A regional education service lends robot sets to schools for workshops on driving and first electronics. It will buy by open tender, and needs a small two-wheeled robot driven by radio. Pupils of 10 to 14 drive it on tables and smooth floors, start and reverse it abruptly, and run it into walls. It must not drop on its nose in normal driving. It turns on the spot in a practice maze, and goes back into a tray after each lesson. Later groups put their own sensors on top.

The schools already own BBC micro:bit boards, which serve as hand transmitters on 2.4 GHz. They stock AA cells (IEC R6, at most 14.5 by 50.5 mm), and the supply is 6 V nominal. Cells put in backwards, or a wheel held by hand, must do no lasting harm. The tender also asks that any broken structural part can be remade singly from published files.

The maker is a small workshop with a laser cutter, lathe, mill, sheet folder, printers and an electronics bench. Moulders, foundries, circuit board makers and component dealers supply it.

| Need | Target or limit |
|---|---|
| Quantity | 100 a year |
| Price, without cells and transmitter | 45 euro at most |
| Tray compartment | 140 x 140 x 75 mm |
| Turning on the spot | within a 150 mm circle |
| Mass with cells | 350 g at most |
| Payload on top | 0.1 kg |
| Speed on a level floor | 0.3 m/s at least |
| Running time on one set of cells | 4 h |
| Floor joints to cross | 1 mm high |
| Changing cells | 5 minutes, one hand tool, no soldering |
| Stop after loss of signal | within 0.5 s |
| Room temperature | 10 to 35 °C |

# The design

**Fitting wheels, motors and cells into the maze**

1. **Round body, wheels in notches.** A round body turns in its own outline. Decks 120 mm across would leave the motor straps about 3 mm outside their circle and the leads at the right rear about 5 mm, so an oblique knock would land on them. The decks are therefore 132 mm across. Wheels 13 mm wide outside such a disc would make it 158 mm wide, too much for the tray. So the wheels run in notches, 114 mm over both, and the tips of the decks make the width 119 mm. The notches are 56.5 mm long and leave a waist of 77 mm.

2. **Two decks, cells behind the motors.** Cells stacked on the gearboxes would reach 38.2 + 29.4 = 67.6 mm, and a deck with electronics above them would pass 75 mm. Four cells in a flat row need 58 mm behind gearboxes that end 11 mm behind the axle, which runs past the deck's edge. A two-by-two holder is 31.5 mm deep and fits. Its height of 29.4 mm sets the 30 mm between decks.

**Enough push, at the price**

3. **Torque.** At the mass limit with payload, 0.45 kg, a full reversal at 2 m/s² takes 0.9 N. Rolling drag at 5% of the weight adds 0.22 N. Shared by two wheels of 27 mm radius, that is 0.015 N m each.

4. **Bought TT gearmotors.** They give 0.03 N m running, 0.08 N m peak and 200 rpm at 6 V, through 48:1 acetal gears. Metal-geared motors at some 10 euro each would take nearly half the price. The shaft runs in the plastic housing with the wheel overhung. Half the weight, 2.2 N, acts 10.6 mm outside the gearbox. Across the 3.7 mm flats that bends the shaft to under 3 MPa, which acetal carries.

5. **Motor mounts.** Two M3 bolts, 17.5 mm apart, hold each gearbox to an upright lug. Peak torque and the wheel's 2.2 N, 20 mm behind the bolts, put up to (0.08 + 0.044) / 0.0175 = 7 N on each. Locking nuts sit in slots 5.8 mm high, open to the front, so no spanner has to reach between the motors.

6. **Wheels.** Each wheel is a cup, open inboard, whose rim passes 3.2 mm outside the bolt heads. A 45 x 3 mm O-ring, stretched 7% over a 48.2 mm groove, makes a 54 mm tyre. The flatted bore takes the torque and a set screw keeps the wheel on.

**Keeping the nose up**

7. **One ball behind, a skid in front.** A second caster in front could lift a drive wheel on an uneven floor. A skid 2 mm off the floor only catches a dip, at about 4 degrees, with the deck's front edge still 7 mm up. The centre of gravity is estimated at 6.8 mm behind the axle and 29 mm high, so the ball lifts at 9.81 x 6.8 / 29 = 2.3 m/s². The controller therefore ramps the speed over a second. A full reversal then averages 2 x 0.53 = 1.1 m/s², and 2 m/s² is allowed for its peak.

8. **A ball that rolls.** The 10 mm steel ball runs against a PTFE pad, because on PLA it could skid on a smooth floor. It enters its socket from the deck's side, as short PLA lips would crack in a snap fit.

**Remaking parts one at a time**

9. **Printed PLA structure.** A mould at some 3,000 euro would add 30 euro to each of a year's robots. Laser-cut decks are quick, but every lug, wall and cheek would be a separate part to join. A printed lower deck carries them all. PLA softens near 60 °C, well above a classroom.

10. **Pillars.** Four 7 mm pillars stand 69 by 87 mm apart. A hexagon spigot in the lower deck stops each one turning while its screws form their threads.

**Cells, leads and electronics**

11. **A bay with a removable stop.** The holder stands between a wall, two cheeks and a stop. If the robot hits a wall at 0.53 m/s and halts in 3 mm, the 107 g pack pushes with 0.107 x 47 = 5 N. The stop's screws run in brass inserts, since they come out at every cell change. In the holder, a printed horseshoe guards each plus contact and stands 0.6 mm above it. A cell's pip, at least 1 mm high, reaches the contact, and a flat end doesn't. The guard lies beside the pip, so the holder is no longer for it.

12. **Leads.** A keyed two-pole connector parts the supply. Its socket is tied to a saddle on the lower deck, so a pull doesn't reach the solder joints. The motor wires drop through a 15 mm hole in the upper deck, and the receiver's supply leads through one of 8 mm; all are soldered.

13. **One receiver board.** At 54 x 40 mm it leaves 39 mm of deck behind it for the payload, less a strip on the right, where the supply leads cross to their hole. It holds the radio controller and two transistor bridges. Each bridge has a resettable fuse that trips at 1 A, and a 0.1 ohm resistor across which the controller measures its current. A MOSFET blocks reversed polarity. The slide switch carries only the signal to a power MOSFET, which cuts drives and radio together. Of all this, only the bridges' eight transistors and the switch are in the model yet; controller, fuses, resistors and MOSFETs still need their places on the board.

**Making**

- Lower deck: printed flat, lugs up. The roofs of the nut slots bridge only 4.2 mm, so they need no support.
- Upper deck: printed flat, bosses up.
- Pillars: printed upright, spigot up.
- Wheels: printed outer face down. The groove's upper flank runs out at 45 degrees, so it needs no support.
- Caster socket: printed solid, mouth up, in fine layers for the lips.
- Skid: printed flat face down. Battery stop: top down, with its inserts melted in afterwards.
- Caster pad: turned from PTFE rod.
- Contact guards: printed flat. Their bores close up by 0.1 to 0.2 mm, so they are filed out until they pass the 7 mm contact plates and lie flat on the holder's wall.
- Receiver board: 1 mm FR4, etched, drilled and soldered.
- Bought: gearmotors, holder, cells, ball, O-rings, connector, cable tie, wire, glue, electronic parts and M3 fasteners.

**Assembly and service**

1. Put ball and pad in the socket; screw socket and skid under the lower deck.
2. Push the nuts into the lugs and bolt on the gearmotors, wires attached.
3. Tie down the supply socket.
4. Fit the pillars, then the upper deck with the motor wires and supply leads through their holes.
5. Solder the wires to the receiver and screw it down.
6. Fit tyres and wheels; tighten the set screws through the notches in the rims. Glue the guards to the holder's end walls, round the plus contacts, and load the cells once the glue has set.
7. Slide in the loaded holder, screw on the stop and plug in.

For new cells only step 7 is undone, with one 2.5 mm key.

**Check against the brief**

- Quantity, 100 a year: not shown yet; the printing and bench hours are to be worked out.
- Remaking: no shaped part needs a mould or die, so each can be remade singly; the files are still to be published.
- Cells of 14.5 x 50.5 mm: met; the beds are 14.7 mm wide, and 53.7 mm between the contact plates leaves 3.2 mm for the spring.
- Price: not costed; parts and working hours are to be added up against the 45 euro before release. Plastic gearmotors, printing and a single board serve it.
- Tray: met, 132 x 119 x 65 mm.
- Turning circle: met, 132 mm over the decks.
- Mass: 303 g estimated; to be weighed.
- Payload, 0.1 kg: met for strength; 1 N stresses the deck to about 0.5 MPa, and PLA bears some 50 MPa. In front of the axle it can set the robot on its skid. The upper deck therefore has two M3 fixing holes for it, 49 mm behind the axle and to either side of the cell holder, which lies 30 - 29.4 = 0.6 mm below the deck and would be jammed by screws.
- Speed: 0.53 m/s unloaded on fresh cells, after 0.4 V lost in the bridge. At 4 V it is 0.34 m/s before drag; to be tested.
- Running time: 4 h at 0.4 A takes 1.6 Ah, near what alkaline AA cells give; to be tested.
- Floor joints: to be tested. Skid and caster socket clear 1 mm, and with the ball on a joint the skid keeps about 1.5 mm, but the ball has to climb the edge.
- Cell change: one tool and no soldering, met; the time is to be tested.
- Signal loss: to be tested, as are radio range and approval. If the stop begins after 0.2 s, 0.3 s are left to lose 0.53 m/s. That averages 1.8 m/s². With a peak as far above the mean as in driving, it would reach 1.8 x 2 / 1.1 = 3.3 m/s² and lift the ball, so the controller must brake more evenly, or the top speed must come down.
- Temperature: met for the PLA, which softens near 60 °C against the room's 35 °C. A hot car would soften it; whether sets are left in one is still to be asked of the service.
- Nose: the driving ramp stays under 2.3 m/s² on paper; to be tested.
- Held wheel: to be tested. At 4.8 V a stalled motor draws about 0.9 A, so its fuse alone may not trip. The controller therefore cuts a motor that draws over 0.5 A for a second, until the pupil lets go of the control. A motor that stalls at 1.2 A on 6 V has 5 ohms, so on weak cells, at 4 V, it still draws (4 - 0.4) / 5 = 0.7 A. A reversal's 0.015 N m takes 1.2 x 0.015 / 0.08 = 0.23 A beside the idling current; whether reversals leave this cut-out alone is to be tested. A motor held at part drive can stay below the limit and take up to 0.5² x 5 = 1.3 W; how warm it gets is to be tested too.
- Reversed cells: to be tested. The MOSFET blocks a pack with all its cells reversed. It would not block a single reversed cell; the other three would drive current through it, and it might leak. The guards in the holder keep that cell's flat end 0.6 mm off the plus contact, so that it breaks the circuit.
- Wall knocks: to be tested. Both decks reach 66 mm from the centre, past the motor straps at 63 mm and the leads at 65 mm, so an oblique knock lands on the decks.

Two trade-offs remain. The 2 mm under the skid limits ramps to about 1 in 13 at a sharp foot. Changing a motor or the upper deck, through which the motor wires run, needs a soldering iron.

design.py (build123d, millimetres) builds the pieces and their assembly, and ends with product, the parts list, where each made piece names the folder of its shop programs. Its other words: bodies: what moves as one, the first standing still; joins: how the copies of a body hold; joints: a tree, each at 0 in the pose drawn; holds_by: the pair that keeps a setting, or hand, or load; flexible: thin and springy; stops: copies that meet at the end of a range; couples: gears, screws, belts and cables; rolls: how it runs on the floor; cables: drawn only; order: each copy with the way it comes from, and how far; show: about six seconds of the product at work; along: threaded on before the wire is fixed; in_place: wound, tied or threaded where it sits; carries: the load of its use; yearly: how many are made in a year; spec: the ratings, loads, sizes and flows of such a product; drives: what moves each axis; tools: tool points with their payload. Part 1 of 2:

FILE: design.py
"""XL: a printed two-wheel robot with two TT gearmotors and a 2.4 GHz receiver.

x runs to the rear, y to the robot's right, z up; the origin is on the floor under the axle.
"""

import math

from build123d import *


# M3 fasteners (heads of ISO 4762, ISO 7045 and ISO 10642; ISO 10511 nuts)
M3, M3_CLEAR, M3_COARSE, M3_PILOT = 3, 3.4, 3.6, 2.5  # clearance holes of ISO 273, medium and coarse
SOCKET_HEAD_D, SOCKET_HEAD_H, SOCKET_KEY = 5.5, 3, 2.5
PAN_HEAD_D, PAN_HEAD_H = 5.6, 2.4
SUNK_HEAD_D, SUNK_KEY = 6.72, 2
NUT_AF, NUT_HEX_H, NUT_H, NUT_COLLAR_D = 5.5, 2.4, 4, 5.2
DECK_SCREW_L, BOARD_SCREW_L, MOTOR_BOLT_L, CASTER_SCREW_L, STOP_SCREW_L = 10, 8, 30, 10, 8
INSERT_D, INSERT_L = 4, 6  # an M3 heat-set insert
LEAD_IN = 0.4
SPIGOT_L, PUSH_FIT = 1.4, 0.2  # printed spigots, and their play across the socket

# Wheels and tyres
TYRE_BORE, TYRE_CORD = 48, 3  # as fitted: a 45 x 3 O-ring, stretched
TYRE_SQUEEZE = 0.1  # how far the groove's root presses into it
RIM_D, RIM_BORE, WHEEL_W, WEB_T = 51, 40, 13, 3
WHEEL_CHAMFER, RIM_CHAMFER = 3, 0.6
GROOVE_FROM_FACE = 8
WINDOWS, WINDOW_R, WINDOW_CIRCLE_R = 5, 6.5, 13.5
WHEEL_FACE_Y = 57
HUB_D, HUB_L, HUB_BORE_L, HUB_CORE_D, HUB_FILLET = 11, 17.6, 8, 2.5, 1.5
HUB_PLAY = 0.2  # across the bore: a push fit, as printed bores close up by 0.1 to 0.2
SET_SCREW_L, SET_KEY, SET_SCREW_Z, SET_BOSS_R, SET_BOSS_W = 6, 1.5, 14.4, 8, 7
DRIVER_D = 6  # the way through the rim for the set screw and its driver
WHEEL_ANGLE = {"left": 180, "right": -8}  # where the first window stands
AXLE_Z = TYRE_BORE / 2 + TYRE_CORD
TYRE_Y = WHEEL_FACE_Y - GROOVE_FROM_FACE

# Decks and pillars
DECK_D, DECK_T, DECK_GAP = 132, 3, 30  # the decks reach past the motor straps and the leads
NOTCH_L, WAIST, TIP_R = 56.5, 77, 0.3
PILLAR_D, PILLAR_X, PILLAR_Y = 7, 34.5, 43.5
PILLAR_KEY_AF, PILLAR_TURN = 5.8, 30  # the hexagon spigot at its foot, with a flat toward the deck's edge
WIRE_HOLE_D, WIRE_HOLE_X = 15, -40.5
SUPPLY_HOLE, SUPPLY_HOLE_D = (40, 34), 8  # for the receiver's supply leads
AXLE_OVER_DECK = 11.7
PAYLOAD_X = 40  # the free deck behind the receiver
PAYLOAD_SCREW_X, PAYLOAD_SCREW_Y = 49, 36  # to either side of the cell holder, which screws would jam
LOWER_TOP = AXLE_Z - AXLE_OVER_DECK
LOWER_Z = LOWER_TOP - DECK_T
UPPER_Z = LOWER_TOP + DECK_GAP
UPPER_TOP = UPPER_Z + DECK_T
PILLARS = [(x, y) for x in (-PILLAR_X, PILLAR_X) for y in (-PILLAR_Y, PILLAR_Y)]
LUG_X, LUG_L, LUG_T, LUG_H, LUG_R, LUG_FOOT = -16, 18, 9, 27, 1.5, 3
NUT_SLOT_AF, NUT_SLOT_W, NUT_WALL = 5.8, 4.2, 3  # the wall lies between nut and gearbox
SEAT_W, SEAT_T = 12, 0.4  # under each gearbox

# Skid: it clears the floor, and catches the nose at about 4 degrees of pitch
SKID_X, SKID_R, SKID_CLEAR, SKID_FLOOR, SKID_BORE, SKID_BOSS_D, SKID_BOSS_H = -23, 11, 2, 3.4, 6.2, 7, 4

# Caster
BALL_D, CASTER_X = 10, 51
SOCKET_D, SOCKET_Z, SOCKET_CHAMFER, SOCKET_SLOT, SOCKET_SLOT_L = 14, 2.1, 1, 2.4, 6.6
BALL_PLAY, SOCKET_MOUTH, SOCKET_LIP = 0.3, 8.9, 1.6
TONGUE_T, TONGUE_R, TONGUE_REACH, TONGUE_Y, CASTER_SINK = 2.4, 4.5, 13, 5, 0.3
PAD_D, PAD_T = BALL_D, LOWER_Z - BALL_D
CASTER_SCREWS = [(CASTER_X - TONGUE_REACH, y) for y in (-TONGUE_Y, TONGUE_Y)]

# TT gearmotor, in its own frame: z along the output shaft and outboard, the motor toward -x
MOTOR_Y = 29
BOX_H, BOX_W, BOX_NOSE, BOX_END, BOX_R, BOX_WALL = 22.4, 18.8, 11.2, -25.6, 4.5, 1.3
TAB, TAB_T, TAB_HOLE = 5, 2.6, 2.8
MOUNT_X, MOUNT_PITCH, MOUNT_HOLE, MOUNT_BOSS = -20, 17.5, 3.1, 4.9
CASE_SCREW_X, CASE_SCREW_Y = -23, 6.2
CASE_SCREW_D, CASE_SCREW_L, CASE_HEAD_D, CASE_HEAD_H, CASE_SINK = 2, 14, 3.5, 1.4, 2
PEGS, PEG_D, PEG_L = [(x, y) for x, at in ((8, 8), (-7, 9.7)) for y in (-at, at)], 1.4, 2
CRADLE_END, CRADLE_W = -37, 17.2
HOOK_X, HOOK_L, HOOK_W, HOOK_H = -30.6, 2.6, 5, 1
SHAFT_D, SHAFT_FLATS, SHAFT_L, SHAFT_FLAT_L = 5.4, 3.7, 36.6, 8.2  # the TT double-flat shaft
PIN_D, PIN_L, NUB_D, NUB_H = 2, 17.4, 4, 1.8
RUN = 0.1  # play of what turns inside the gearmotor

# Its gears: teeth, profile shift, from z, to z
MODULE, PRESSURE_ANGLE, ADDENDUM, BACKLASH = 0.5, 20, 0.9, 0.06
PINION, CROWN_TEETH = (8, 0.2, 0, 4.5), 24
PINION_PRESS = 0.04
CROWN_BACK, CROWN_ROOT, CROWN_TIP, CROWN_R = -4.2, -2.8, -1.65, (5.8, 7)
CROWN_TOOTH = (1.15, 0.3)  # root and tip, with straight flanks
FIRST_PINION, SECOND_WHEEL = (9, 0.3, CROWN_ROOT, 2.8), (36, -0.3, -1, 1)
SECOND_PINION, THIRD_WHEEL = (15, 0.15, 1, 5), (30, -0.15, 2.9, 4.7)
THIRD_PINION, OUTPUT_WHEEL = (15, 0.15, 4.7, 8), (30, -0.15, 5.1, 8)
PIN_X = -MODULE * (FIRST_PINION[0] + SECOND_WHEEL[0]) / 2
STAGES = [OUTPUT_WHEEL[0] / THIRD_PINION[0], THIRD_WHEEL[0] / SECOND_PINION[0], SECOND_WHEEL[0] / FIRST_PINION[0], CROWN_TEETH / PINION[0]]

# Its size 130 motor: most pairs are from x, to x
CAN_D, CAN_W, CAN_WALL, CAN_X = 20.2, 15.2, 0.6, (-45.3, BOX_END)
CAN_NOSE_D, CAN_NOSE_L = 6, 1.8
CAP_X, CAP_WALL, CAP_R = (-50.5, CAN_X[0]), 1.2, 2.5
CAP_BOSS_D, CAP_BOSS_L, CAP_BOSS_FLAT = 10.2, 1.6, 3.8
CAP_SLOT, CAP_SLOT_Z = (5.5, 1.1), -2.8
CRIMP_W, CRIMP_DEPTH, CRIMP_L, CRIMP_SLIT = 3.4, 1.3, 1.8, 0.8
KEY_W, KEY_L = 3, 1.8
TAG_X, TAG_Y, TAG_TIP, BRUSH_W, BRUSH_T, SOLDER_D = -47.3, 6.2, -10, 2.2, 0.3, 2
ROTOR_SHAFT_D, ROTOR_X, PINION_X = 2, (-53.8, -15.8), -20.3
STACK_D, STACK_X, POLES, POLE_W, SHOE_T, CORE_D = 12.6, (-40, -31), 3, 2, 1, 4
COIL_R, COIL_BUILD = (2.2, 4.2), 1.6
COMMUTATOR_D, COMMUTATOR_X, RISER_D, RISER_T = 3.2, (-49, -43), 8, 0.8
MAGNET_BORE, MAGNET_W, MAGNET_X = 13.4, 11, (-42, -29)
BUSH_D, BUSH_L, BUSH_X = 4, 1.6, (-51.3, -26)
STRAP_MARK_D, STRAP_MARK_X, STRAP_MARK_Z, MARK_DEPTH = 4.4, -38.5, 7.4, 0.1  # ejector marks
STRAP_T, STRAP_W, STRAP_RING_D, STRAP_END_W, STRAP_END_X, STRAP_WINDOW_L = 0.8, 9, 15.5, 12, (-38.5, -27.5), 5

# Cell holder for four AA cells (IEC R6), two above and two below
CELL_D, CELL_L, CELL_PIP_D, CELL_PIP_L = 14.3, 50.3, 5.1, 1.2
HOLDER_X, HOLDER_W, HOLDER_L, HOLDER_H, HOLDER_R = 33, 31.5, 57.5, 29.4, 4
HOLDER_END, CELL_PITCH, CELL_BED, HOLDER_WINDOW, HOLDER_RIB, HOLDER_SIDE = 1.5, 15, 14.7, 7, 4, 9
EYELET_D, EYELET_BORE, EYELET_RIM_D, EYELET_PLATE_D, EYELET_T = 2.6, 1.6, 3.8, 7, 0.4
LINK_W, LINK_T = 4.5, 0.3
GUARD_D, GUARD_T = 13, 1  # round each plus contact, and 0.6 higher than its plate
SPRING_D, SPRING_WIRE, SPRING_PRESS = 6, 0.6, 0.3
LEAD_SLOT_D, LEAD_SLOT_W = 3, 1  # in its left end
HOLDER_PULL = 50  # so far back it is clear of the decks
HOLDER_Z = LOWER_TOP + HOLDER_H / 2
HOLDER_ROOM = HOLDER_L - 2 * HOLDER_END
SPRING_L = HOLDER_ROOM - 2 * EYELET_T - CELL_L + SPRING_PRESS
# each cell: fore or aft, low or high, and the end at which its plus lies
CELLS = [(-1, 1, -1), (-1, -1, 1), (1, -1, -1), (1, 1, 1)]

# The holder's bay: a wall in front, a cheek at each end and a stop behind, which comes off for new cells
BAY_PLAY, WALL_H, CHEEK_L, CHEEK_T, CHEEK_H, CHEEK_LEAD = 0.25, 8.8, 7, 2.6, 4.6, 1
STOP_T, STOP_H, STOP_Y, STOP_SPIGOT_D, STOP_HOLE_L = 9, 12, 12, 7, 8
STOP_SLOT_L = 7.8  # the right spigot's socket is oblong, and takes up the scatter of the two prints
WALL_X = (BOX_NOSE + BAY_PLAY, HOLDER_X - HOLDER_W / 2 - BAY_PLAY)
BAY_W = HOLDER_L + 2 * BAY_PLAY
STOP_X = HOLDER_X + HOLDER_W / 2 + BAY_PLAY + STOP_T / 2
STOP_SCREWS = [(STOP_X, y) for y in (-STOP_Y, STOP_Y)]

# The supply's keyed JST RCY connector; its socket is tied to a saddle beside the holder
JACK_X, JACK_Y, JACK_L, JACK_W, JACK_H, CONTACT_PITCH = 44, 34, 18, 6.6, 4, 2.5  # its mouth faces the rear
NOSE_L, NOSE_W, NOSE_H, NOSE_KEY, GRIP_L, GRIP_W, GRIP_H = 8, 5.2, 2.6, 0.8, 6, 6.2, 3.6
LATCH_X, LATCH_L, LATCH_W, LATCH_H = -3, 1.6, 1.6, 0.4
SADDLE_L, SADDLE_H, SADDLE_LIP_L, SADDLE_LIP_H = 14, 8, 2, 1
TIE_X, TIE_W, TIE_T, TIE_HEAD, TIE_HEAD_H, TUNNEL_W, TUNNEL_H, TUNNEL_Z = 31, 2.5, 1, 4.5, 3.4, 3.2, 1.6, 4
JACK_Z = LOWER_TOP + SADDLE_H + JACK_H / 2

# Receiver
BOARD_L, BOARD_W, BOARD_T, BOARD_HOLE = 54, 40, 1, 3.2
BOSS_D, BOSS_H, BOSS_X, BOSS_Y = 7, 4, 24, 17.25
BOARD_SCREWS = [(-BOSS_X, -BOSS_Y), (-BOSS_X, BOSS_Y), (BOSS_X, -BOSS_Y)]
BOARD_REST = (BOSS_X, BOSS_Y)  # a fourth boss, without a screw
BOARD_Z = UPPER_TOP + BOSS_H
BOARD_TOP = BOARD_Z + BOARD_T
LEAD_D, LEAD_HOLE, LEAD_L = 0.5, 0.8, BOARD_T + 1.3
TO126_W, TO126_H, TO126_T, TO126_PITCH, TO126_HOLE, TO126_HOLE_Z = 7.6, 10.8, 2.4, 2.28, 3.1, 7  # TO-126 (JEDEC TO-225)
TO126_LEG, TO126_LEG_HOLE, TO126_STAND, TO126_LEAN = (0.5, 0.75), 1, 1.7, 22
ROWS_X, ROW_Y, ROW_PITCH = (-14.3, -10.8), -0.5, 8.1
TRANSISTORS = [(x, ROW_Y + (k - 1.5) * ROW_PITCH) for x in ROWS_X for k in range(4)]
CRYSTAL_AT, CRYSTAL_L, CRYSTAL_W, CRYSTAL_H, CRYSTAL_PITCH = (-13.5, 17.75), 11, 4.4, 3.6, 4.88  # HC-49S
CAPACITOR_AT, CAPACITOR_D, CAPACITOR_H, CAPACITOR_PITCH, SLEEVE_T = (18.3, -11), 6.3, 7.5, 2.5, 0.15
LAMP_AT, LAMP_D, LAMP_H, LAMP_STAND, LAMP_PITCH = (21, 10), 5, 8.6, 1.6, 2.54
SWITCH_AT, SWITCH_L, SWITCH_W, SWITCH_H, SWITCH_WALL, SWITCH_PITCH = (17, 0.6), 11.5, 5, 6, 0.4, 3
KNOB, KNOB_H, SWITCH_TRAVEL = 2.8, 4.5, 3
AERIAL_AT, AERIAL_TIP, AERIAL_D, AERIAL_H = (16.5, 14.5), (-0.5, -14), 1.5, 2.4
WIRE_D, WIRE_HOLE = 1.3, 1
WIRE_PADS = {"yellow": (-19, -12), "blue": (-19, -4.5), "green": (-19, 3.5), "white": (-19, 8.5), "red": (22.5, 2), "black": (24, -5)}

UP = (Align.CENTER, Align.CENTER, Align.MIN)
DOWN = (Align.CENTER, Align.CENTER, Align.MAX)


def in_line(at, pitch, count, along="y"):
    """The places of a part's leads on the board."""
    steps = [(k - (count - 1) / 2) * pitch for k in range(count)]
    return [(at[0], at[1] + s) if along == "y" else (at[0] + s, at[1]) for s in steps]


TRANSISTOR_PINS = [in_line(at, TO126_PITCH, 3) for at in TRANSISTORS]
CRYSTAL_PINS = in_line(CRYSTAL_AT, CRYSTAL_PITCH, 2, "x")
CAPACITOR_PINS = in_line(CAPACITOR_AT, CAPACITOR_PITCH, 2, "x")
LAMP_PINS = in_line(LAMP_AT, LAMP_PITCH, 2, "x")
SWITCH_PINS = in_line(SWITCH_AT, SWITCH_PITCH, 3)


# ---------------------------------------------------------------- printed pieces


def deck_outline():
    with BuildSketch() as outline:
        Circle(DECK_D / 2)
        with Locations((0, (WAIST + DECK_D) / 2), (0, -(WAIST + DECK_D) / 2)):
            Rectangle(NOTCH_L, DECK_D, mode=Mode.SUBTRACT)
        fillet([v for v in outline.vertices() if abs(v.Y) > WAIST / 2 + 1], TIP_R)
    return outline.sketch


def make_lower_deck():
    gearbox_y, sunk = MOTOR_Y - BOX_W / 2, DECK_T - SPIGOT_L
    lug_y, slot_y, lug_front = gearbox_y - LUG_T / 2, gearbox_y - NUT_WALL - NUT_SLOT_W / 2, LUG_X - LUG_L / 2
    bolts = [(x, DECK_T + AXLE_OVER_DECK + z) for x, z in MOUNT_HOLES]
    with BuildPart() as deck:
        extrude(deck_outline(), amount=DECK_T)
        for screws, hole in ((PILLARS, M3_CLEAR), (STOP_SCREWS, M3_COARSE)):
            with Locations(*[Location((x, y, 0), (180, 0, 0)) for x, y in screws]):
                CounterSinkHole(hole / 2, M3_CLEAR / 2 + LEAD_IN, counter_sink_angle=90)
        with BuildSketch(Plane.XY.offset(sunk)):  # sockets for the pillars and the battery stop
            with Locations(*PILLARS):
                RegularPolygon((PILLAR_KEY_AF + PUSH_FIT) / 2, 6, major_radius=False, rotation=PILLAR_TURN)
            with Locations(STOP_SCREWS[0]):  # the round socket places the stop, and the oblong one keeps it from turning
                Circle((STOP_SPIGOT_D + PUSH_FIT) / 2)
            with Locations(STOP_SCREWS[1]):
                SlotOverall(STOP_SLOT_L, STOP_SPIGOT_D + PUSH_FIT, rotation=90)
        extrude(amount=SPIGOT_L, mode=Mode.SUBTRACT)
        # a lug for each gearmotor, with a gusset fore and aft
        with BuildSketch(Plane.XZ.offset(lug_y), Plane.XZ.offset(-lug_y)) as lug:
            with Locations((LUG_X, DECK_T)):
                Rectangle(LUG_L, LUG_H, align=(Align.CENTER, Align.MIN))
                fillet(lug.vertices().group_by(Axis.Y)[-1], LUG_R)
                Trapezoid(LUG_L + 2 * LUG_FOOT, LUG_FOOT, 45, align=(Align.CENTER, Align.MIN))
            with Locations(*bolts):
                Circle(M3_CLEAR / 2, mode=Mode.SUBTRACT)
        extrude(amount=LUG_T / 2, both=True)
        chamfer([e for e in deck.edges().filter_by(GeomType.CIRCLE) if abs(e.radius - M3_CLEAR / 2) < 0.01 and abs(e.arc_center.Y) > lug_y and e.arc_center.Z > DECK_T], LEAD_IN)
        # each nut is pushed into a slot from the front; the slot holds it by its flats and both its faces
        with BuildSketch(Plane.XZ.offset(slot_y), Plane.XZ.offset(-slot_y)):
            with Locations(*bolts):
                RegularPolygon(NUT_SLOT_AF / 2, 6, major_radius=False)
                Rectangle(MOUNT_X - lug_front + LUG_FOOT, NUT_SLOT_AF, align=(Align.MAX, Align.CENTER))
        extrude(amount=NUT_SLOT_W / 2, both=True, mode=Mode.SUBTRACT)
        with BuildSketch(*[Plane.XY.offset(z) for _, z in bolts]):  # its mouth is flared
            with Locations((lug_front, slot_y), (lug_front, -slot_y)):
                RegularPolygon(NUT_SLOT_W / 2 + LEAD_IN, 4)
        extrude(amount=NUT_SLOT_AF / 2, both=True, mode=Mode.SUBTRACT)
        with BuildSketch(Plane.XY.offset(DECK_T)):  # each gearbox stands on a seat, at the height of its bolts
            with GridLocations(0, 2 * gearbox_y + SEAT_W, 1, 2):
                with Locations((BOX_END, 0)):
                    Rectangle(WALL_X[0] - BOX_END, SEAT_W, align=(Align.MIN, Align.CENTER))
        extrude(amount=SEAT_T)
        # the gearboxes' noses lie against one side of the wall, and the holder against the other
        with BuildSketch(Plane.XZ) as wall:
            with Locations((WALL_X[0], DECK_T)):
                Rectangle(WALL_X[1] - WALL_X[0], WALL_H, align=Align.MIN)
            chamfer(wall.vertices().group_by(Axis.Y)[-1], LEAD_IN)
        extrude(amount=BAY_W / 2 + CHEEK_T, both=True)
        with BuildSketch(Plane.XY.offset(DECK_T)) as cheeks:
            with Locations((WALL_X[1], BAY_W / 2)):
                Rectangle(CHEEK_L, CHEEK_T, align=Align.MIN)
            chamfer(cheeks.vertices().sort_by_distance((HOLDER_X, 0))[0], CHEEK_LEAD)
            mirror(about=Plane.XZ)
        extrude(amount=CHEEK_H)
        # the saddle for the supply socket, with a lip that takes the plug's push and a tunnel for the tie
        with BuildSketch(Plane.XZ.offset(-JACK_Y)):
            with Locations((JACK_X - JACK_L, DECK_T)):
                Rectangle(SADDLE_L, SADDLE_H, align=Align.MIN)
                Rectangle(SADDLE_LIP_L, SADDLE_H + SADDLE_LIP_H, align=(Align.MAX, Align.MIN))
            with Locations((TIE_X, DECK_T + TUNNEL_Z)):
                Rectangle(TUNNEL_W, TUNNEL_H, align=(Align.CENTER, Align.MAX), mode=Mode.SUBTRACT)
        extrude(amount=JACK_W / 2, both=True)
        with Locations((SKID_X, 0, DECK_T)):  # the boss for the skid's screw
            Cylinder(SKID_BOSS_D / 2, SKID_BOSS_H, align=UP)
        with Locations(Location((SKID_X, 0, 0), (180, 0, 0))):
            CounterSinkHole(M3_PILOT / 2, M3_PILOT / 2 + LEAD_IN, counter_sink_angle=90)
        with Locations(*[(x, y, DECK_T) for x, y in CASTER_SCREWS]):
            CounterSinkHole(M3_CLEAR / 2, SUNK_HEAD_D / 2 + CASTER_SINK, counter_sink_angle=90)
    return deck.part


def make_upper_deck():
    with BuildPart() as deck:
        extrude(deck_outline(), amount=DECK_T)
        with Locations(*[(x, y, DECK_T) for x, y in PILLARS]):
            CounterSinkHole(M3_CLEAR / 2, M3_CLEAR / 2 + LEAD_IN, counter_sink_angle=90)
        with Locations((WIRE_HOLE_X, 0)):
            Hole(WIRE_HOLE_D / 2)
        with Locations(SUPPLY_HOLE):
            Hole(SUPPLY_HOLE_D / 2)
        with Locations((PAYLOAD_SCREW_X, -PAYLOAD_SCREW_Y), (PAYLOAD_SCREW_X, PAYLOAD_SCREW_Y)):
            Hole(M3_CLEAR / 2)
        with BuildSketch(Plane.XY.offset(DECK_T)):
            with Locations(*BOARD_SCREWS, BOARD_REST):
                Circle(BOSS_D / 2)
        extrude(amount=BOSS_H)
        with Locations(*[(x, y, DECK_T + BOSS_H) for x, y in BOARD_SCREWS]):
            CounterSinkHole(M3_PILOT / 2, M3_PILOT / 2 + LEAD_IN, counter_sink_angle=90)
    return deck.part


def make_pillar():
    """Its head lies on z = 0, and the spigot points up."""
    with BuildPart() as pillar:
        Cylinder(PILLAR_D / 2, DECK_GAP, align=UP)
        with BuildSketch(Plane.XY.offset(DECK_GAP)):  # it stands in the lower deck and takes the torque of both screws
            RegularPolygon(PILLAR_KEY_AF / 2, 6, major_radius=False, rotation=PILLAR_TURN)
        extrude(amount=SPIGOT_L)
        chamfer(pillar.edges().group_by(Axis.Z)[-1], LEAD_IN)
        Hole(M3_PILOT / 2)
        chamfer(pillar.edges().filter_by(GeomType.CIRCLE).sort_by(SortBy.RADIUS)[:2], LEAD_IN)
    return pillar.part


def make_skid():
    """A dome that rises from the deck's underside at z = 0, with its screw sunk in it"""
    with BuildPart() as skid:
        with BuildSketch(Plane.XZ):
            Circle(SKID_R)
            Rectangle(SKID_R, LOWER_Z - SKID_CLEAR, align=Align.MIN, mode=Mode.INTERSECT)
        revolve(axis=Axis.Z)
        with Locations((0, 0, LOWER_Z - SKID_CLEAR)):
            CounterBoreHole(M3_CLEAR / 2, SKID_BORE / 2, LOWER_Z - SKID_CLEAR - SKID_FLOOR)
        chamfer(skid.faces().sort_by(Axis.Z)[-1].inner_wires()[0].edges(), LEAD_IN)
    return skid.part


def make_battery_stop():
    """Its top lies on z = 0, and the spigots point up"""
    with BuildPart() as stop:
        with BuildSketch():
            SlotCenterToCenter(2 * STOP_Y, STOP_T, rotation=90)
        extrude(amount=STOP_H)
        chamfer(stop.edges().group_by(Axis.Z)[0], LEAD_IN)
        with BuildSketch(Plane.XY.offset(STOP_H)):
            with GridLocations(0, 2 * STOP_Y, 1, 2):
                Circle(STOP_SPIGOT_D / 2)
        extrude(amount=SPIGOT_L)
        chamfer(stop.edges().group_by(Axis.Z)[-1], LEAD_IN)
        with Locations(*[(0, y, STOP_H + SPIGOT_L) for _, y in STOP_SCREWS]):
            CounterSinkHole(INSERT_D / 2, INSERT_D / 2 + LEAD_IN / 2, STOP_HOLE_L, counter_sink_angle=90)
    return stop.part


def make_wheel():
    """The outer face lies on z = 0."""
    rim, bore, hub = RIM_D / 2, RIM_BORE / 2, HUB_D / 2
    with BuildPart() as wheel:
        with BuildSketch(Plane.XZ) as section:
            Polygon((0, 0), (rim, 0), (rim, WHEEL_W), (bore, WHEEL_W), (bore, WEB_T), (hub, WEB_T), (hub, HUB_L), (0, HUB_L), align=None)
            corner = lambda r, z: section.vertices().sort_by_distance((r, z))[0]
            chamfer(corner(rim, 0), WHEEL_CHAMFER)
            chamfer([corner(rim, WHEEL_W), corner(bore, WHEEL_W)], RIM_CHAMFER)
            fillet(corner(hub, WEB_T), HUB_FILLET)
            with Locations(((TYRE_BORE + TYRE_CORD) / 2 + TYRE_SQUEEZE, GROOVE_FROM_FACE)):
                Circle(TYRE_CORD / 2, mode=Mode.SUBTRACT)
                # the groove's inboard flank runs out at 45 degrees
                Rectangle(TYRE_CORD / 2, TYRE_CORD, rotation=-45, align=(Align.MAX, Align.MIN), mode=Mode.SUBTRACT)
        revolve(axis=Axis.Z)
        with BuildSketch():
            with PolarLocations(WINDOW_CIRCLE_R, WINDOWS):
                RegularPolygon(WINDOW_R, 5)
        extrude(amount=WEB_T, mode=Mode.SUBTRACT)
        with BuildSketch():  # a boss up the hub's side for the set screw, which bears on a flat
            with Locations((0, -SET_BOSS_R / 2)):
                RectangleRounded(SET_BOSS_W, SET_BOSS_R, HUB_FILLET)
        extrude(amount=HUB_L)
        # the bore takes the TT shaft, 5.4 with flats of 3.7, whose end comes within 0.1 of a shoulder
        with BuildSketch(Plane.XY.offset(HUB_L)):
            Circle((SHAFT_D + HUB_PLAY) / 2)
            Rectangle(HUB_D, SHAFT_FLATS + HUB_PLAY, mode=Mode.INTERSECT)
        extrude(amount=-HUB_BORE_L, mode=Mode.SUBTRACT)
        with Locations((0, 0, WEB_T)):
            Cylinder(HUB_CORE_D / 2, HUB_L - HUB_BORE_L - WEB_T, align=UP, mode=Mode.SUBTRACT)
        chamfer(wheel.faces().sort_by(Axis.Z)[-1].inner_wires()[0].edges(), LEAD_IN)
        with Locations(Location((0, -SET_BOSS_R, SET_SCREW_Z), (90, 0, 0))):
            CounterSinkHole(M3_PILOT / 2, M3_PILOT / 2 + LEAD_IN, SET_BOSS_R, counter_sink_angle=90)
            # a notch in the rim's inboard edge lets a straight driver reach the screw
            Cylinder(DRIVER_D / 2, rim, align=UP, mode=Mode.SUBTRACT)
    return wheel.part


def make_caster_socket():
    """The face that lies on the deck is z = 0, and the socket rises from it."""
    height, room = LOWER_Z - SOCKET_Z, BALL_D / 2 + BALL_PLAY
    screws = [(x - CASTER_X, y) for x, y in CASTER_SCREWS]
    with BuildPart() as socket:
        with BuildSketch():  # the tongue
            Circle(SOCKET_D / 2)
            with Locations((-TONGUE_REACH / 2, 0)):
                Rectangle(TONGUE_REACH, SOCKET_D)
            with Locations((-TONGUE_REACH, 0)):
                SlotCenterToCenter(2 * TONGUE_Y, 2 * TONGUE_R, rotation=90)
            with Locations(*screws):
                Circle(M3_CLEAR / 2, mode=Mode.SUBTRACT)
        extrude(amount=TONGUE_T)
        Cylinder(SOCKET_D / 2, height, align=UP)
        chamfer(socket.edges().sort_by(Axis.Z)[-1], SOCKET_CHAMFER)
        # the ball drops in from the deck's side, and the lips keep it there without bending
        with BuildSketch(Plane.XZ):
            Polygon((0, 0), (room + LEAD_IN, 0), (room, LEAD_IN), (room, height - SOCKET_LIP), (SOCKET_MOUTH / 2, height), (0, height), align=None)
        revolve(axis=Axis.Z, mode=Mode.SUBTRACT)
        with Locations((0, 0, height)):
            Box(2 * SOCKET_D, SOCKET_SLOT, SOCKET_SLOT_L, align=DOWN, mode=Mode.SUBTRACT)
    return socket.part


def make_caster_pad():
    # a PTFE disc between ball and deck, on which the ball slips more easily than on the floor, so that it rolls
    with BuildPart() as pad:
        Cylinder(PAD_D / 2, PAD_T, align=UP)
        chamfer(pad.edges().sort_by(Axis.Z)[-1], LEAD_IN)
    return pad.part


def make_contact_guard():
    """A horseshoe round a plus contact, which a cell's pip passes and a flat end does not; its back lies on z = 0."""
    with BuildPart() as guard:
        with BuildSketch():
            Circle(GUARD_D / 2)
            Circle(EYELET_PLATE_D / 2, mode=Mode.SUBTRACT)
            # it is open toward y, where the pip comes in
            Rectangle(EYELET_PLATE_D, GUARD_D, align=(Align.CENTER, Align.MIN), mode=Mode.SUBTRACT)
        extrude(amount=GUARD_T)
    return guard.part


# ---------------------------------------------------------------- the receiver and its parts


def make_receiver_board():
    with BuildPart() as board:
        with BuildSketch():
            Rectangle(BOARD_L, BOARD_W)
            with Locations(*BOARD_SCREWS):
                Circle(BOARD_HOLE / 2, mode=Mode.SUBTRACT)
            with Locations(*[pin for pins in TRANSISTOR_PINS for pin in pins]):
                Circle(TO126_LEG_HOLE / 2, mode=Mode.SUBTRACT)
            with Locations(*CRYSTAL_PINS, *CAPACITOR_PINS, *LAMP_PINS, *SWITCH_PINS, AERIAL_AT):
                Circle(LEAD_HOLE / 2, mode=Mode.SUBTRACT)
            with Locations(*WIRE_PADS.values()):
                Circle(WIRE_HOLE / 2, mode=Mode.SUBTRACT)
        extrude(amount=BOARD_T)
    return board.part


def make_transistor():
    """The body stands on z = 0, its marked face toward -x."""
    with BuildPart() as body:
        with BuildSketch():
            Trapezoid(TO126_W, TO126_T, 85, rotation=90)
        extrude(amount=TO126_H)
        front = Plane.YZ.offset(-TO126_T / 2)
        with BuildSketch(front):
            with Locations((0, TO126_HOLE_Z)):
                Circle(TO126_HOLE / 2)
        extrude(amount=TO126_T, mode=Mode.SUBTRACT)
        with BuildSketch(front):  # three lobes round the hole, and the ejector marks
            with Locations((0, TO126_HOLE_Z)):
                with PolarLocations(TO126_HOLE / 2 + 0.2, 3, 90):
                    Circle(0.65)
            with Locations((0, TO126_H - 1.3)):
                with GridLocations(TO126_W - 2.6, 0, 2, 1):
                    Circle(0.6)
            with Locations((0, 1.5)):
                Circle(0.6)
        extrude(amount=0.5, mode=Mode.SUBTRACT)
    return body.part


def make_transistor_leg():
    """It leaves the board at the origin and is bent back there."""
    with BuildPart() as leg:
        with BuildSketch(Plane.XZ):
            with BuildLine():
                FilletPolyline((0, -LEAD_L), (0, 0), Vector(0, TO126_STAND).rotate(Axis.Z, -TO126_LEAN), radius=1)
            trace(line_width=TO126_LEG[0])
        extrude(amount=TO126_LEG[1] / 2, both=True)
    return leg.part


def make_crystal():
    with BuildPart() as crystal:
        with BuildSketch():
            SlotOverall(CRYSTAL_L, CRYSTAL_W)
        extrude(amount=0.6)
        with BuildSketch():
            SlotOverall(CRYSTAL_L - 0.8, CRYSTAL_W - 0.8)
        extrude(amount=CRYSTAL_H)
        fillet(crystal.edges().group_by(Axis.Z)[-1], 0.4)
        with GridLocations(CRYSTAL_PITCH, 0, 2, 1):
            Cylinder(LEAD_D / 2, LEAD_L, align=DOWN)
    return crystal.part


def capacitor_section(inset):
    with BuildSketch(Plane.XZ) as section:
        with Locations((0, inset)):
            Rectangle(CAPACITOR_D / 2 - inset, CAPACITOR_H - 2 * inset, align=Align.MIN)
        fillet(section.vertices().group_by(Axis.X)[-1], 0.6 - inset)
        with Locations((CAPACITOR_D / 2 + 0.3, 1.7)):
            Circle(0.6 + inset, mode=Mode.SUBTRACT)
    return section.sketch


def make_capacitor():
    with BuildPart() as capacitor:
        revolve(capacitor_section(SLEEVE_T), Axis.Z)
        with Locations((0, 0, SLEEVE_T)):
            with GridLocations(CAPACITOR_PITCH, 0, 2, 1):
                Cylinder(LEAD_D / 2, LEAD_L + SLEEVE_T, align=DOWN)
    return capacitor.part


def make_capacitor_sleeve():
    with BuildPart() as sleeve:
        revolve(capacitor_section(0), Axis.Z)
        revolve(capacitor_section(SLEEVE_T), Axis.Z, mode=Mode.SUBTRACT)
        Hole(CAPACITOR_D / 2 - 0.9)
    return sleeve.part


def make_lamp():
    with BuildPart() as lamp:
        Cylinder(LAMP_D / 2, LAMP_H - LAMP_D / 2, align=UP)
        with Locations((0, 0, LAMP_H - LAMP_D / 2)):
            Sphere(LAMP_D / 2)
        Cylinder(LAMP_D / 2 + 0.4, 1, align=UP)
        with GridLocations(LAMP_PITCH, 0, 2, 1):
            Box(LEAD_D, LEAD_D, LAMP_STAND + LEAD_L, align=DOWN)
    return lamp.part


def make_switch_case():
    with BuildPart() as case:
        Box(SWITCH_W, SWITCH_L, SWITCH_H, align=UP)
        fillet(case.edges().filter_by(Axis.Y).group_by(Axis.Z)[-1], SWITCH_WALL)
        with Locations((0, 0, SWITCH_H - SWITCH_WALL)):
            Box(SWITCH_W - 2 * SWITCH_WALL, SWITCH_L - 2 * SWITCH_WALL, SWITCH_H / 2, align=DOWN, mode=Mode.SUBTRACT)
            Box(KNOB + RUN, KNOB + SWITCH_TRAVEL, SWITCH_WALL, align=UP, mode=Mode.SUBTRACT)
        with Locations((0, 0, 1.2)):  # the notches between the crimped tabs
            with GridLocations(SWITCH_W, SWITCH_L / 3, 2, 3):
                Box(2 * SWITCH_WALL, 1.8, 1.2, align=DOWN, mode=Mode.SUBTRACT)
        with GridLocations(0, SWITCH_PITCH, 1, 3):
            Box(0.4, 0.6, LEAD_L, align=DOWN)
    return case.part


def make_switch_slider():
    with BuildPart() as slider:
        with Locations((0, 0, SWITCH_H - SWITCH_WALL - RUN / 2)):
            Box(SWITCH_W - 2 * SWITCH_WALL - RUN, KNOB + SWITCH_TRAVEL + 1, SWITCH_H / 2 - RUN, align=DOWN)
            Box(KNOB, KNOB, KNOB_H + SWITCH_WALL, align=UP)
        with Locations((0, 0, SWITCH_H + KNOB_H)):  # grip ribs
            with GridLocations(0, KNOB / 3, 1, 2):
                Box(KNOB, 0.3, 0.5, mode=Mode.SUBTRACT)
    return slider.part


def make_aerial():
    """About a quarter wave of sleeved wire; it leaves the board at the origin and lies along x."""
    with BuildPart() as aerial:
        with BuildLine(Plane.XZ):
            FilletPolyline((0, 0), (0, AERIAL_H), (math.dist(AERIAL_AT, AERIAL_TIP), AERIAL_H), radius=2)
        with BuildSketch():
            Circle(AERIAL_D / 2)
        sweep()
        Cylinder(LEAD_D / 2, LEAD_L, align=DOWN)
    return aerial.part


# ---------------------------------------------------------------- the bought gearmotor


def across(x):
    """A plane square to the rotor; its x is the gearmotor's y, its y the gearmotor's z."""
    return Plane.YZ.offset(x)


def flatted(x, diameter, width):
    with BuildSketch(across(x)) as section:
        Circle(diameter / 2)
        Rectangle(diameter, width, mode=Mode.INTERSECT)
    return section.sketch


def cap_boss(x, play=0):
    with BuildSketch(across(x)) as section:
        Circle(CAP_BOSS_D / 2 + play)
        with Locations((0, CAP_BOSS_FLAT + play)):
            Rectangle(CAP_BOSS_D, CAP_BOSS_D, align=(Align.CENTER, Align.MIN), mode=Mode.SUBTRACT)
    return section.sketch


def box_outline(inset):
    with BuildSketch() as outline:
        with Locations(((BOX_NOSE + BOX_END) / 2, 0)):
            Rectangle(BOX_NOSE - BOX_END - 2 * inset, BOX_H - 2 * inset)
        fillet(outline.vertices().group_by(Axis.X)[-1], BOX_R - inset)
    return outline.sketch


MOUNT_HOLES = [(MOUNT_X, y) for y in (-MOUNT_PITCH / 2, MOUNT_PITCH / 2)]
CASE_SCREWS = [(CASE_SCREW_X, y) for y in (-CASE_SCREW_Y, CASE_SCREW_Y)]


def gearbox_shell():
    """Both halves of the housing as one."""
    with BuildPart() as shell:
        extrude(box_outline(0), amount=BOX_W / 2, both=True)
        fillet(shell.edges().filter_by(Plane.XY), 0.5)
        extrude(box_outline(BOX_WALL), amount=BOX_W / 2 - BOX_WALL, both=True, mode=Mode.SUBTRACT)
        with BuildSketch():  # columns for the bolts, screws and pegs
            with Locations(*MOUNT_HOLES):
                Circle(MOUNT_BOSS / 2 - RUN)
            with Locations(*[(x, y * (1 + 1.5 / CASE_SCREW_Y)) for x, y in CASE_SCREWS]):
                Rectangle(CASE_HEAD_D + 0.5, CASE_HEAD_D + 2.5)
            with Locations(*PEGS):
                Circle(PEG_D / 2 + 0.5)
        extrude(amount=BOX_W / 2 - BOX_WALL, both=True)
        with Locations((BOX_NOSE + TAB / 2, 0)):
            Box(TAB, TAB, TAB_T)
            Hole(TAB_HOLE / 2)
        # the motor's cradle, with a hook for the strap on each side
        extrude(flatted(CRADLE_END, BOX_H - 2 * RUN, CRADLE_W), amount=BOX_END - CRADLE_END)
        extrude(flatted(CRADLE_END, CAN_D, CAN_W), amount=BOX_END - CRADLE_END, mode=Mode.SUBTRACT)
        with BuildSketch(Plane.XZ):
            Polygon((HOOK_X - HOOK_L, CRADLE_W / 2), (HOOK_X, CRADLE_W / 2), (HOOK_X, CRADLE_W / 2 + HOOK_H), (HOOK_X - HOOK_H, CRADLE_W / 2 + HOOK_H), align=None)
            mirror(about=Plane.XZ)
        extrude(amount=HOOK_W / 2, both=True)
        with Locations(across(BOX_END)):
            Cylinder(CAN_NOSE_D / 2, BOX_WALL, align=UP, mode=Mode.SUBTRACT)
        with Locations(*MOUNT_HOLES):
            Hole(MOUNT_HOLE / 2)
        with Locations(*CASE_SCREWS):
            Cylinder(CASE_SCREW_D / 2, BOX_W - 2 * BOX_WALL, mode=Mode.SUBTRACT)
    return shell.part


def make_gearbox_outer():
    with BuildPart() as half:
        add(gearbox_shell())
        split(bisect_by=Plane.XY, keep=Keep.TOP)
        with Locations((PIN_X, 0, BOX_W / 2)):
            Cylinder(NUB_D / 2, NUB_H, align=UP)
        with Locations(*[(x, y, BOX_W / 2) for x, y in CASE_SCREWS]):
            Hole(CASE_HEAD_D / 2 + RUN, CASE_SINK)
        with Locations(*PEGS):
            Cylinder(PEG_D / 2, PEG_L + RUN, align=UP, mode=Mode.SUBTRACT)
        with Locations((PIN_X, 0)):
            Cylinder(PIN_D / 2, PIN_L, mode=Mode.SUBTRACT)
        Hole((SHAFT_D + RUN) / 2)
    return half.part


def make_gearbox_inner():
    floor = BOX_WALL - BOX_W / 2
    with BuildPart() as half:
        add(gearbox_shell())
        split(bisect_by=Plane.XY, keep=Keep.BOTTOM)
        with Locations(*PEGS):
            Cylinder(PEG_D / 2, PEG_L, align=UP)
        with Locations((0, 0, floor)):  # the gears stand on these two bosses
            Cylinder(SHAFT_D / 2 + 1.1, SECOND_WHEEL[2] - RUN - floor, align=UP)
        with Locations((PIN_X, 0, floor)):
            Cylinder(NUB_D / 2, CROWN_BACK - RUN - floor, align=UP)
        with Locations((PIN_X, 0)):
            Cylinder(PIN_D / 2, PIN_L, mode=Mode.SUBTRACT)
        Hole((SHAFT_D + RUN) / 2)
    return half.part


def toothed(teeth, shift, z, phase=0):
    """An involute gear's outline at height z, with a tooth at the angle phase."""
    alpha = math.radians(PRESSURE_ANGLE)
    pitch = MODULE * teeth / 2
    base, root, tip = pitch * math.cos(alpha), pitch - MODULE * (1.25 - shift), pitch + MODULE * (ADDENDUM + shift)
    involute = lambda a: math.tan(a) - a
    thick = MODULE * (math.pi / 2 + 2 * shift * math.tan(alpha)) - BACKLASH
    half = lambda r: thick / 2 / pitch + involute(alpha) - involute(math.acos(min(1, base / r)))
    start = max(base, root)
    with BuildSketch(Plane.XY.offset(z)) as outline:
        with BuildLine():
            for k in range(teeth):
                def at(r, side, k=k):
                    angle = math.radians(phase) + 2 * math.pi * k / teeth + side * half(r)
                    return r * math.cos(angle), r * math.sin(angle)

                for side in (-1, 1):
                    ThreePointArc(at(start, side), at((start + tip) / 2, side), at(tip, side))
                    if root < base:
                        Line(at(root, side), at(base, side))
                Line(at(tip, -1), at(tip, 1))
                Line(at(root, 1), at(root, -1, k + 1))
        make_face()
    return outline.sketch


def spur(gear, phase=0):
    teeth, shift, low, high = gear
    with BuildPart() as wheel:
        extrude(toothed(teeth, shift, low, phase), amount=high - low, dir=(0, 0, 1))
    return wheel.part


def make_output_shaft():
    with BuildPart() as shaft:
        Cylinder(SHAFT_D / 2, SHAFT_L)
        chamfer(shaft.edges().filter_by(GeomType.CIRCLE), 0.3)
        with BuildSketch(Plane.YZ):
            with GridLocations(SHAFT_FLATS + SHAFT_D, SHAFT_L, 2, 2):
                Rectangle(SHAFT_D, 2 * SHAFT_FLAT_L)
        extrude(amount=SHAFT_D, both=True, mode=Mode.SUBTRACT)
        add(spur(OUTPUT_WHEEL, 180 / OUTPUT_WHEEL[0]))
    return shaft.part


def make_third_gear():
    with BuildPart() as gear:
        add([spur(THIRD_WHEEL), spur(THIRD_PINION)])
        Hole((PIN_D + RUN) / 2)
    return gear.part


def make_second_gear():
    with BuildPart() as gear:
        add([spur(SECOND_WHEEL, 180 / SECOND_WHEEL[0]), spur(SECOND_PINION)])
        Hole((SHAFT_D + RUN) / 2)
    return gear.part


def make_crown_gear():
    (inner, outer), (root, tip) = CROWN_R, CROWN_TOOTH
    with BuildPart() as tooth:
        with BuildSketch(across(inner)):
            Polygon((-root / 2, CROWN_ROOT), (root / 2, CROWN_ROOT), (tip / 2, CROWN_TIP), (-tip / 2, CROWN_TIP), align=None)
        extrude(amount=outer - inner)
    with BuildPart() as gear:
        with Locations((0, 0, CROWN_BACK)):
            Cylinder(outer + RUN, CROWN_ROOT - CROWN_BACK, align=UP)
        with PolarLocations(0, CROWN_TEETH, 180 / CROWN_TEETH):
            add(tooth.part)
        add(spur(FIRST_PINION))
        Hole((PIN_D + RUN) / 2)
    return gear.part


def make_pinion():
    with BuildPart() as pinion:
        add(spur(PINION))
        Hole((ROTOR_SHAFT_D - PINION_PRESS) / 2)
    return pinion.part


def make_gear_pin():
    with BuildPart() as pin:
        Cylinder(PIN_D / 2, PIN_L)
        chamfer(pin.edges().filter_by(GeomType.CIRCLE), 0.2)
    return pin.part


def cap_key():
    """The cap's key, which lies in a notch of the can's outboard flat."""
    with BuildSketch(across(CAN_X[0])) as key:
        with Locations((0, (CAN_W - CAN_WALL) / 2)):
            Rectangle(KEY_W, CAN_WALL)
    return key.sketch


def make_motor_can():
    back, front = CAN_X
    with BuildPart() as can:
        extrude(flatted(back, CAN_D, CAN_W), amount=front - back)
        fillet(can.edges().group_by(Axis.X)[-1], CAN_WALL)
        extrude(flatted(back, CAN_D - 2 * CAN_WALL, CAN_W - 2 * CAN_WALL), amount=front - back - CAN_WALL, mode=Mode.SUBTRACT)
        with Locations(across(front)):
            Cylinder(CAN_NOSE_D / 2, CAN_NOSE_L, align=UP)
            Cylinder(ROTOR_SHAFT_D / 2 + 0.3, 2 * CAN_NOSE_L, mode=Mode.SUBTRACT)
        with Locations(across(front - CAN_WALL)):
            Cylinder(BUSH_D / 2, BUSH_X[1] + BUSH_L - front + CAN_WALL, align=UP, mode=Mode.SUBTRACT)
        # two tabs are lanced from the rim and bent down into the cap's grooves
        with BuildSketch(across(back)):
            with GridLocations(CAN_D - CRIMP_DEPTH - 0.2, 0, 2, 1):
                Rectangle(CRIMP_DEPTH - 0.2, CRIMP_W - CRIMP_SLIT)
        extrude(amount=-CRIMP_L)
        with BuildSketch(across(back)):
            with GridLocations(CAN_D, CRIMP_W, 2, 2):
                Rectangle(2 * CRIMP_DEPTH, CRIMP_SLIT)
        extrude(amount=CRIMP_L, mode=Mode.SUBTRACT)
        extrude(cap_key(), amount=KEY_L, mode=Mode.SUBTRACT)
    return can.part


def brush_section(x, play=0):
    """The brush on the +y side: tag, shank and the leaf on the commutator."""
    leaf = (COMMUTATOR_D + BRUSH_T) / 2
    with BuildSketch(across(x)) as section:
        with BuildLine():
            FilletPolyline((TAG_Y, TAG_TIP), (TAG_Y, -5.4), (leaf, -4.4), (leaf, 2), radius=0.8)
        trace(line_width=BRUSH_T + play)
    return section.sketch


def make_brush():
    with BuildPart() as brush:
        extrude(brush_section(0), amount=BRUSH_W / 2, both=True)
        with Locations((0, TAG_Y, TAG_TIP + SOLDER_D / 4)):  # the bead of solder that holds its wire
            Sphere(SOLDER_D / 2)
    return brush.part

def make_motor_cap():
    back, front = CAP_X
    with BuildPart() as cap:
        extrude(flatted(back, CAN_D, CAN_W), amount=front - back)
        fillet(cap.edges().group_by(Axis.X)[0], CAP_R)
        extrude(cap_boss(back), amount=-CAP_BOSS_L)
        extrude(flatted(back + CAP_WALL, CAN_D - 4 * CAP_WALL, CAN_W - 2 * CAP_WALL), amount=front - back, mode=Mode.SUBTRACT)
        with BuildSketch(across(back)):  # the grooves for the can's tabs
            with GridLocations(CAN_D, 0, 2, 1):
                Rectangle(2 * CRIMP_DEPTH, CRIMP_W)
        extrude(amount=front - back, mode=Mode.SUBTRACT)
        extrude(cap_key(), amount=KEY_L)
        with BuildSketch(across(back - CAP_BOSS_L)):
            with Locations((0, CAP_SLOT_Z)):
                Rectangle(*CAP_SLOT)
        extrude(amount=CAP_BOSS_L / 2, mode=Mode.SUBTRACT)
        with Locations(across(back - CAP_BOSS_L)):
            Cylinder(BUSH_D / 2, 0.4, align=DOWN)
            Hole((ROTOR_SHAFT_D + 0.3) / 2)
        with Locations(across(BUSH_X[0])):
            Cylinder(BUSH_D / 2, front - back, align=UP, mode=Mode.SUBTRACT)
        slot = extrude(brush_section(TAG_X), amount=BRUSH_W / 2, both=True, mode=Mode.SUBTRACT)
        mirror(slot, Plane.XZ, mode=Mode.SUBTRACT)
    return cap.part


def make_magnet():
    with BuildPart() as magnet:
        with BuildSketch(across(MAGNET_X[0])):
            Circle(CAN_D / 2 - CAN_WALL)
            Circle(MAGNET_BORE / 2, mode=Mode.SUBTRACT)
            Rectangle(CAN_D, MAGNET_W, align=(Align.MIN, Align.CENTER), mode=Mode.INTERSECT)
        extrude(amount=MAGNET_X[1] - MAGNET_X[0])
    return magnet.part


def make_bush():
    with BuildPart() as bush:
        with Locations(across(0)):
            Cylinder(BUSH_D / 2, BUSH_L, align=UP)
            Hole((ROTOR_SHAFT_D + RUN / 2) / 2)
    return bush.part


def make_rotor():
    with BuildPart() as rotor:
        with Locations(across(ROTOR_X[0])):
            Cylinder(ROTOR_SHAFT_D / 2, ROTOR_X[1] - ROTOR_X[0], align=UP)
        chamfer(rotor.edges().filter_by(GeomType.CIRCLE), 0.3)
        with BuildSketch(across(STACK_X[0])):
            Circle(STACK_D / 2)
            Circle(STACK_D / 2 - SHOE_T, mode=Mode.SUBTRACT)
            with PolarLocations(STACK_D / 2, POLES, 180 / POLES):
                Rectangle(4 * SHOE_T, POLE_W, mode=Mode.SUBTRACT)
            with PolarLocations(0, POLES):
                Rectangle((STACK_D - SHOE_T) / 2, POLE_W, align=(Align.MIN, Align.CENTER))
            Circle(CORE_D / 2)
        extrude(amount=STACK_X[1] - STACK_X[0])
        with Locations(across(STACK_X[1])):  # the thrust sleeve
            Cylinder(COMMUTATOR_D / 2, BUSH_X[1] - RUN - STACK_X[1], align=UP)
    return rotor.part


def make_winding():
    length = STACK_X[1] - STACK_X[0]
    with BuildPart() as winding:
        with BuildSketch(Plane.XZ.offset(-COIL_R[0])):
            with Locations((sum(STACK_X) / 2, 0)):
                RectangleRounded(length + 2 * COIL_BUILD, POLE_W + 2 * COIL_BUILD, COIL_BUILD)
                Rectangle(length, POLE_W, mode=Mode.SUBTRACT)
        extrude(amount=COIL_R[0] - COIL_R[1])
    return winding.part


def make_commutator():
    back, front = COMMUTATOR_X
    with BuildPart() as commutator:
        with Locations(across(back)):
            Cylinder(COMMUTATOR_D / 2, front - back, align=UP)
        with Locations(across(front)):
            Cylinder(RISER_D / 2, RISER_T, align=DOWN)
            Hole(ROTOR_SHAFT_D / 2)
        with BuildSketch(across(back)):
            with PolarLocations(COMMUTATOR_D / 2, POLES, 90):
                Rectangle(0.6, 0.2)
        extrude(amount=front - back - RISER_T, mode=Mode.SUBTRACT)
    return commutator.part


def make_strap():
    nose, wide = CAP_X[0] - STRAP_T / 2, (CRADLE_W + STRAP_T) / 2
    side = [(nose, (CAN_W - STRAP_T) / 2), (nose + CAP_R, CAN_W / 2 + STRAP_T), (CRADLE_END - 2, wide), (STRAP_END_X[1], wide)]
    with BuildPart() as strap:
        with BuildSketch(Plane.XZ):
            with BuildLine():
                FilletPolyline(*[(x, -z) for x, z in side[::-1]], *side, radius=STRAP_T)
            trace(line_width=STRAP_T)
        extrude(amount=STRAP_W / 2, both=True)
        with BuildSketch(Plane.XY.offset(wide), Plane.XY.offset(-wide)):
            with Locations((sum(STRAP_END_X) / 2, 0)):
                RectangleRounded(STRAP_END_X[1] - STRAP_END_X[0], STRAP_END_W, 1)
        extrude(amount=STRAP_T / 2, both=True)
        with Locations(across(nose)):
            Cylinder(STRAP_RING_D / 2, STRAP_T)
        extrude(cap_boss(nose, RUN), amount=STRAP_T, both=True, mode=Mode.SUBTRACT)
        with Locations((HOOK_X - STRAP_WINDOW_L / 2, 0)):
            Box(STRAP_WINDOW_L, HOOK_W + 0.6, 2 * BOX_W, mode=Mode.SUBTRACT)
        with BuildSketch(Plane.XY.offset(wide + STRAP_T / 2), Plane.XY.offset(-wide - STRAP_T / 2)):
            with Locations((STRAP_MARK_X, 0)):
                Circle(STRAP_MARK_D / 2)
        extrude(amount=MARK_DEPTH, both=True, mode=Mode.SUBTRACT)
        with BuildSketch(across(nose - STRAP_T / 2)):
            with GridLocations(0, 2 * STRAP_MARK_Z, 1, 2):
                Circle(STRAP_MARK_D / 2)
        extrude(amount=MARK_DEPTH, mode=Mode.SUBTRACT)
    return strap.part


# ---------------------------------------------------------------- cells and their bought holder


def make_holder():
    """Centred on the origin, with the cells along z."""
    with BuildPart() as holder:
        with BuildSketch():
            RectangleRounded(HOLDER_W, HOLDER_H, HOLDER_R)
        extrude(amount=HOLDER_L / 2, both=True)
        with BuildSketch():  # two beds open upward and two downward
            with Locations((0, CELL_PITCH / 2)):
                with GridLocations(CELL_PITCH, 0, 2, 1):
                    Circle(CELL_BED / 2)
                    Rectangle(HOLDER_WINDOW, 2 * CELL_BED)
                Rectangle(CELL_PITCH + CELL_BED, HOLDER_H, align=(Align.CENTER, Align.MIN))
            with Locations((0, HOLDER_RIB)):
                Rectangle(CELL_PITCH, HOLDER_H, align=(Align.CENTER, Align.MIN))
            with Locations((0, HOLDER_SIDE)):
                Rectangle(HOLDER_W, HOLDER_H, align=(Align.CENTER, Align.MIN))
            mirror(about=Plane.XZ)
        extrude(amount=HOLDER_ROOM / 2, both=True, mode=Mode.SUBTRACT)
        with GridLocations(CELL_PITCH, CELL_PITCH, 2, 2):
            Hole(EYELET_D / 2)
        with BuildSketch(Plane.XY.offset(HOLDER_ROOM / 2)):
            Circle(LEAD_SLOT_D / 2)
            Rectangle(LEAD_SLOT_W, HOLDER_H, align=(Align.CENTER, Align.MIN))
        extrude(amount=HOLDER_END, mode=Mode.SUBTRACT)
        with Locations(*LINKS):
            add(link_blank(), mode=Mode.SUBTRACT)
    return holder.part


# the holder's +z end is the robot's left: one link joins the lower cells there, two join low to high on the right
LINKS = [Location((0, -CELL_PITCH / 2, (HOLDER_ROOM + LINK_T) / 2))] + [Location((x, 0, -(HOLDER_ROOM + LINK_T) / 2), (0, 0, 90)) for x in (-CELL_PITCH / 2, CELL_PITCH / 2)]


def link_blank():
    with BuildPart() as blank:
        with BuildSketch():
            SlotCenterToCenter(CELL_PITCH, LINK_W)
        extrude(amount=LINK_T / 2, both=True)
    return blank.part


def make_holder_link():
    with BuildPart() as link:
        add(link_blank())
        with GridLocations(CELL_PITCH, 0, 2, 1):
            Hole(EYELET_D / 2)
    return link.part


def make_holder_eyelet():
    """Its contact plate stands on the inside of the holder's end, at z = 0."""
    with BuildPart() as eyelet:
        Cylinder(EYELET_PLATE_D / 2, EYELET_T, align=UP)
        Cylinder(EYELET_D / 2, HOLDER_END, align=DOWN)
        with Locations((0, 0, -HOLDER_END)):
            Cylinder(EYELET_RIM_D / 2, EYELET_T, align=DOWN)
        Hole(EYELET_BORE / 2)
    return eyelet.part


def make_holder_spring():
    with BuildPart() as spring:
        Cylinder(SPRING_D / 2, SPRING_L, align=UP)
        Hole(SPRING_D / 2 - SPRING_WIRE)
    return spring.part


def make_cell():
    with BuildPart() as cell:
        Cylinder(CELL_D / 2, CELL_L - CELL_PIP_L, align=UP)
        fillet(cell.edges().filter_by(GeomType.CIRCLE), 0.5)
        Cylinder(CELL_PIP_D / 2, CELL_L, align=UP)
    return cell.part


def plug_nose(play=0):
    """Two corners are cut off, so that the plug goes in one way only."""
    with BuildSketch(Plane.YZ) as nose:
        Rectangle(NOSE_W + play, NOSE_H + play)
        chamfer(nose.vertices().group_by(Axis.Y)[0], NOSE_KEY)
    return nose.sketch


def make_supply_socket():
    # its mouth is at x = 0; the crimped pins are left out
    with BuildPart() as socket:
        Box(JACK_L, JACK_W, JACK_H, align=(Align.MAX, Align.CENTER, Align.CENTER))
        extrude(plug_nose(RUN), amount=-NOSE_L, mode=Mode.SUBTRACT)
        chamfer(socket.faces().sort_by(Axis.X)[-1].inner_wires()[0].edges(), 0.3)
        with Locations((LATCH_X, 0)):
            Box(LATCH_L + RUN, LATCH_W + RUN, JACK_H, align=UP, mode=Mode.SUBTRACT)
        with Locations(Plane.YZ.offset(-JACK_L)):
            with GridLocations(CONTACT_PITCH, 0, 2, 1):
                Cylinder(WIRE_D / 2 + RUN, JACK_L - NOSE_L, align=UP, mode=Mode.SUBTRACT)
    return socket.part


def make_battery_plug():
    # its shoulder is at x = 0; the crimped contacts are left out
    top = NOSE_H / 2
    with BuildPart() as plug:
        extrude(plug_nose(), amount=RUN - NOSE_L)
        Box(GRIP_L, GRIP_W, GRIP_H, align=(Align.MIN, Align.CENTER, Align.CENTER))
        with BuildSketch(Plane.XZ):  # the catch has a ramp each way, so that it pulls out by hand
            with Locations((LATCH_X, top)):
                Trapezoid(LATCH_L, LATCH_H, 35, align=(Align.CENTER, Align.MIN))
        extrude(amount=LATCH_W / 2, both=True)
        with Locations(Plane.YZ):
            with GridLocations(CONTACT_PITCH, 0, 2, 1):
                Cylinder(WIRE_D / 2 + RUN, 2 * NOSE_L, mode=Mode.SUBTRACT)
    return plug.part


def make_cable_tie():
    """Drawn tight round saddle and socket, from the tunnel's roof at z = 0, with its tail cut off."""
    high = SADDLE_H - TUNNEL_Z + JACK_H
    with BuildPart() as tie:
        with BuildSketch(Plane.YZ):
            with Locations((0, high / 2)):
                RectangleRounded(JACK_W + 2 * TIE_T, high + 2 * TIE_T, TIE_T)
                Rectangle(JACK_W, high, mode=Mode.SUBTRACT)
        extrude(amount=TIE_W / 2, both=True)
        with Locations((0, 0, high)):
            Box(TIE_HEAD, TIE_HEAD, TIE_HEAD_H, align=UP)
    return tie.part


# ---------------------------------------------------------------- standard parts


def make_tyre():
    with BuildPart() as tyre:
        Torus((TYRE_BORE + TYRE_CORD) / 2, TYRE_CORD / 2)
    return tyre.part


def make_ball():
    with BuildPart() as ball:
        Sphere(BALL_D / 2)
    return ball.part


def shank(diameter, length):
    with BuildPart() as rod:
        Cylinder(diameter / 2, length, align=DOWN)
        chamfer(rod.edges().sort_by(Axis.Z)[0], 0.12 * diameter)
    return rod.part


def socket_screw(length):
    with BuildPart() as screw:
        Cylinder(SOCKET_HEAD_D / 2, SOCKET_HEAD_H, align=UP)
        fillet(screw.edges().sort_by(Axis.Z)[-1], 0.3)
        with BuildSketch(Plane.XY.offset(SOCKET_HEAD_H)):
            RegularPolygon(SOCKET_KEY / 2, 6, major_radius=False)
        extrude(amount=-1.65, mode=Mode.SUBTRACT)
        add(shank(M3, length))
    return screw.part
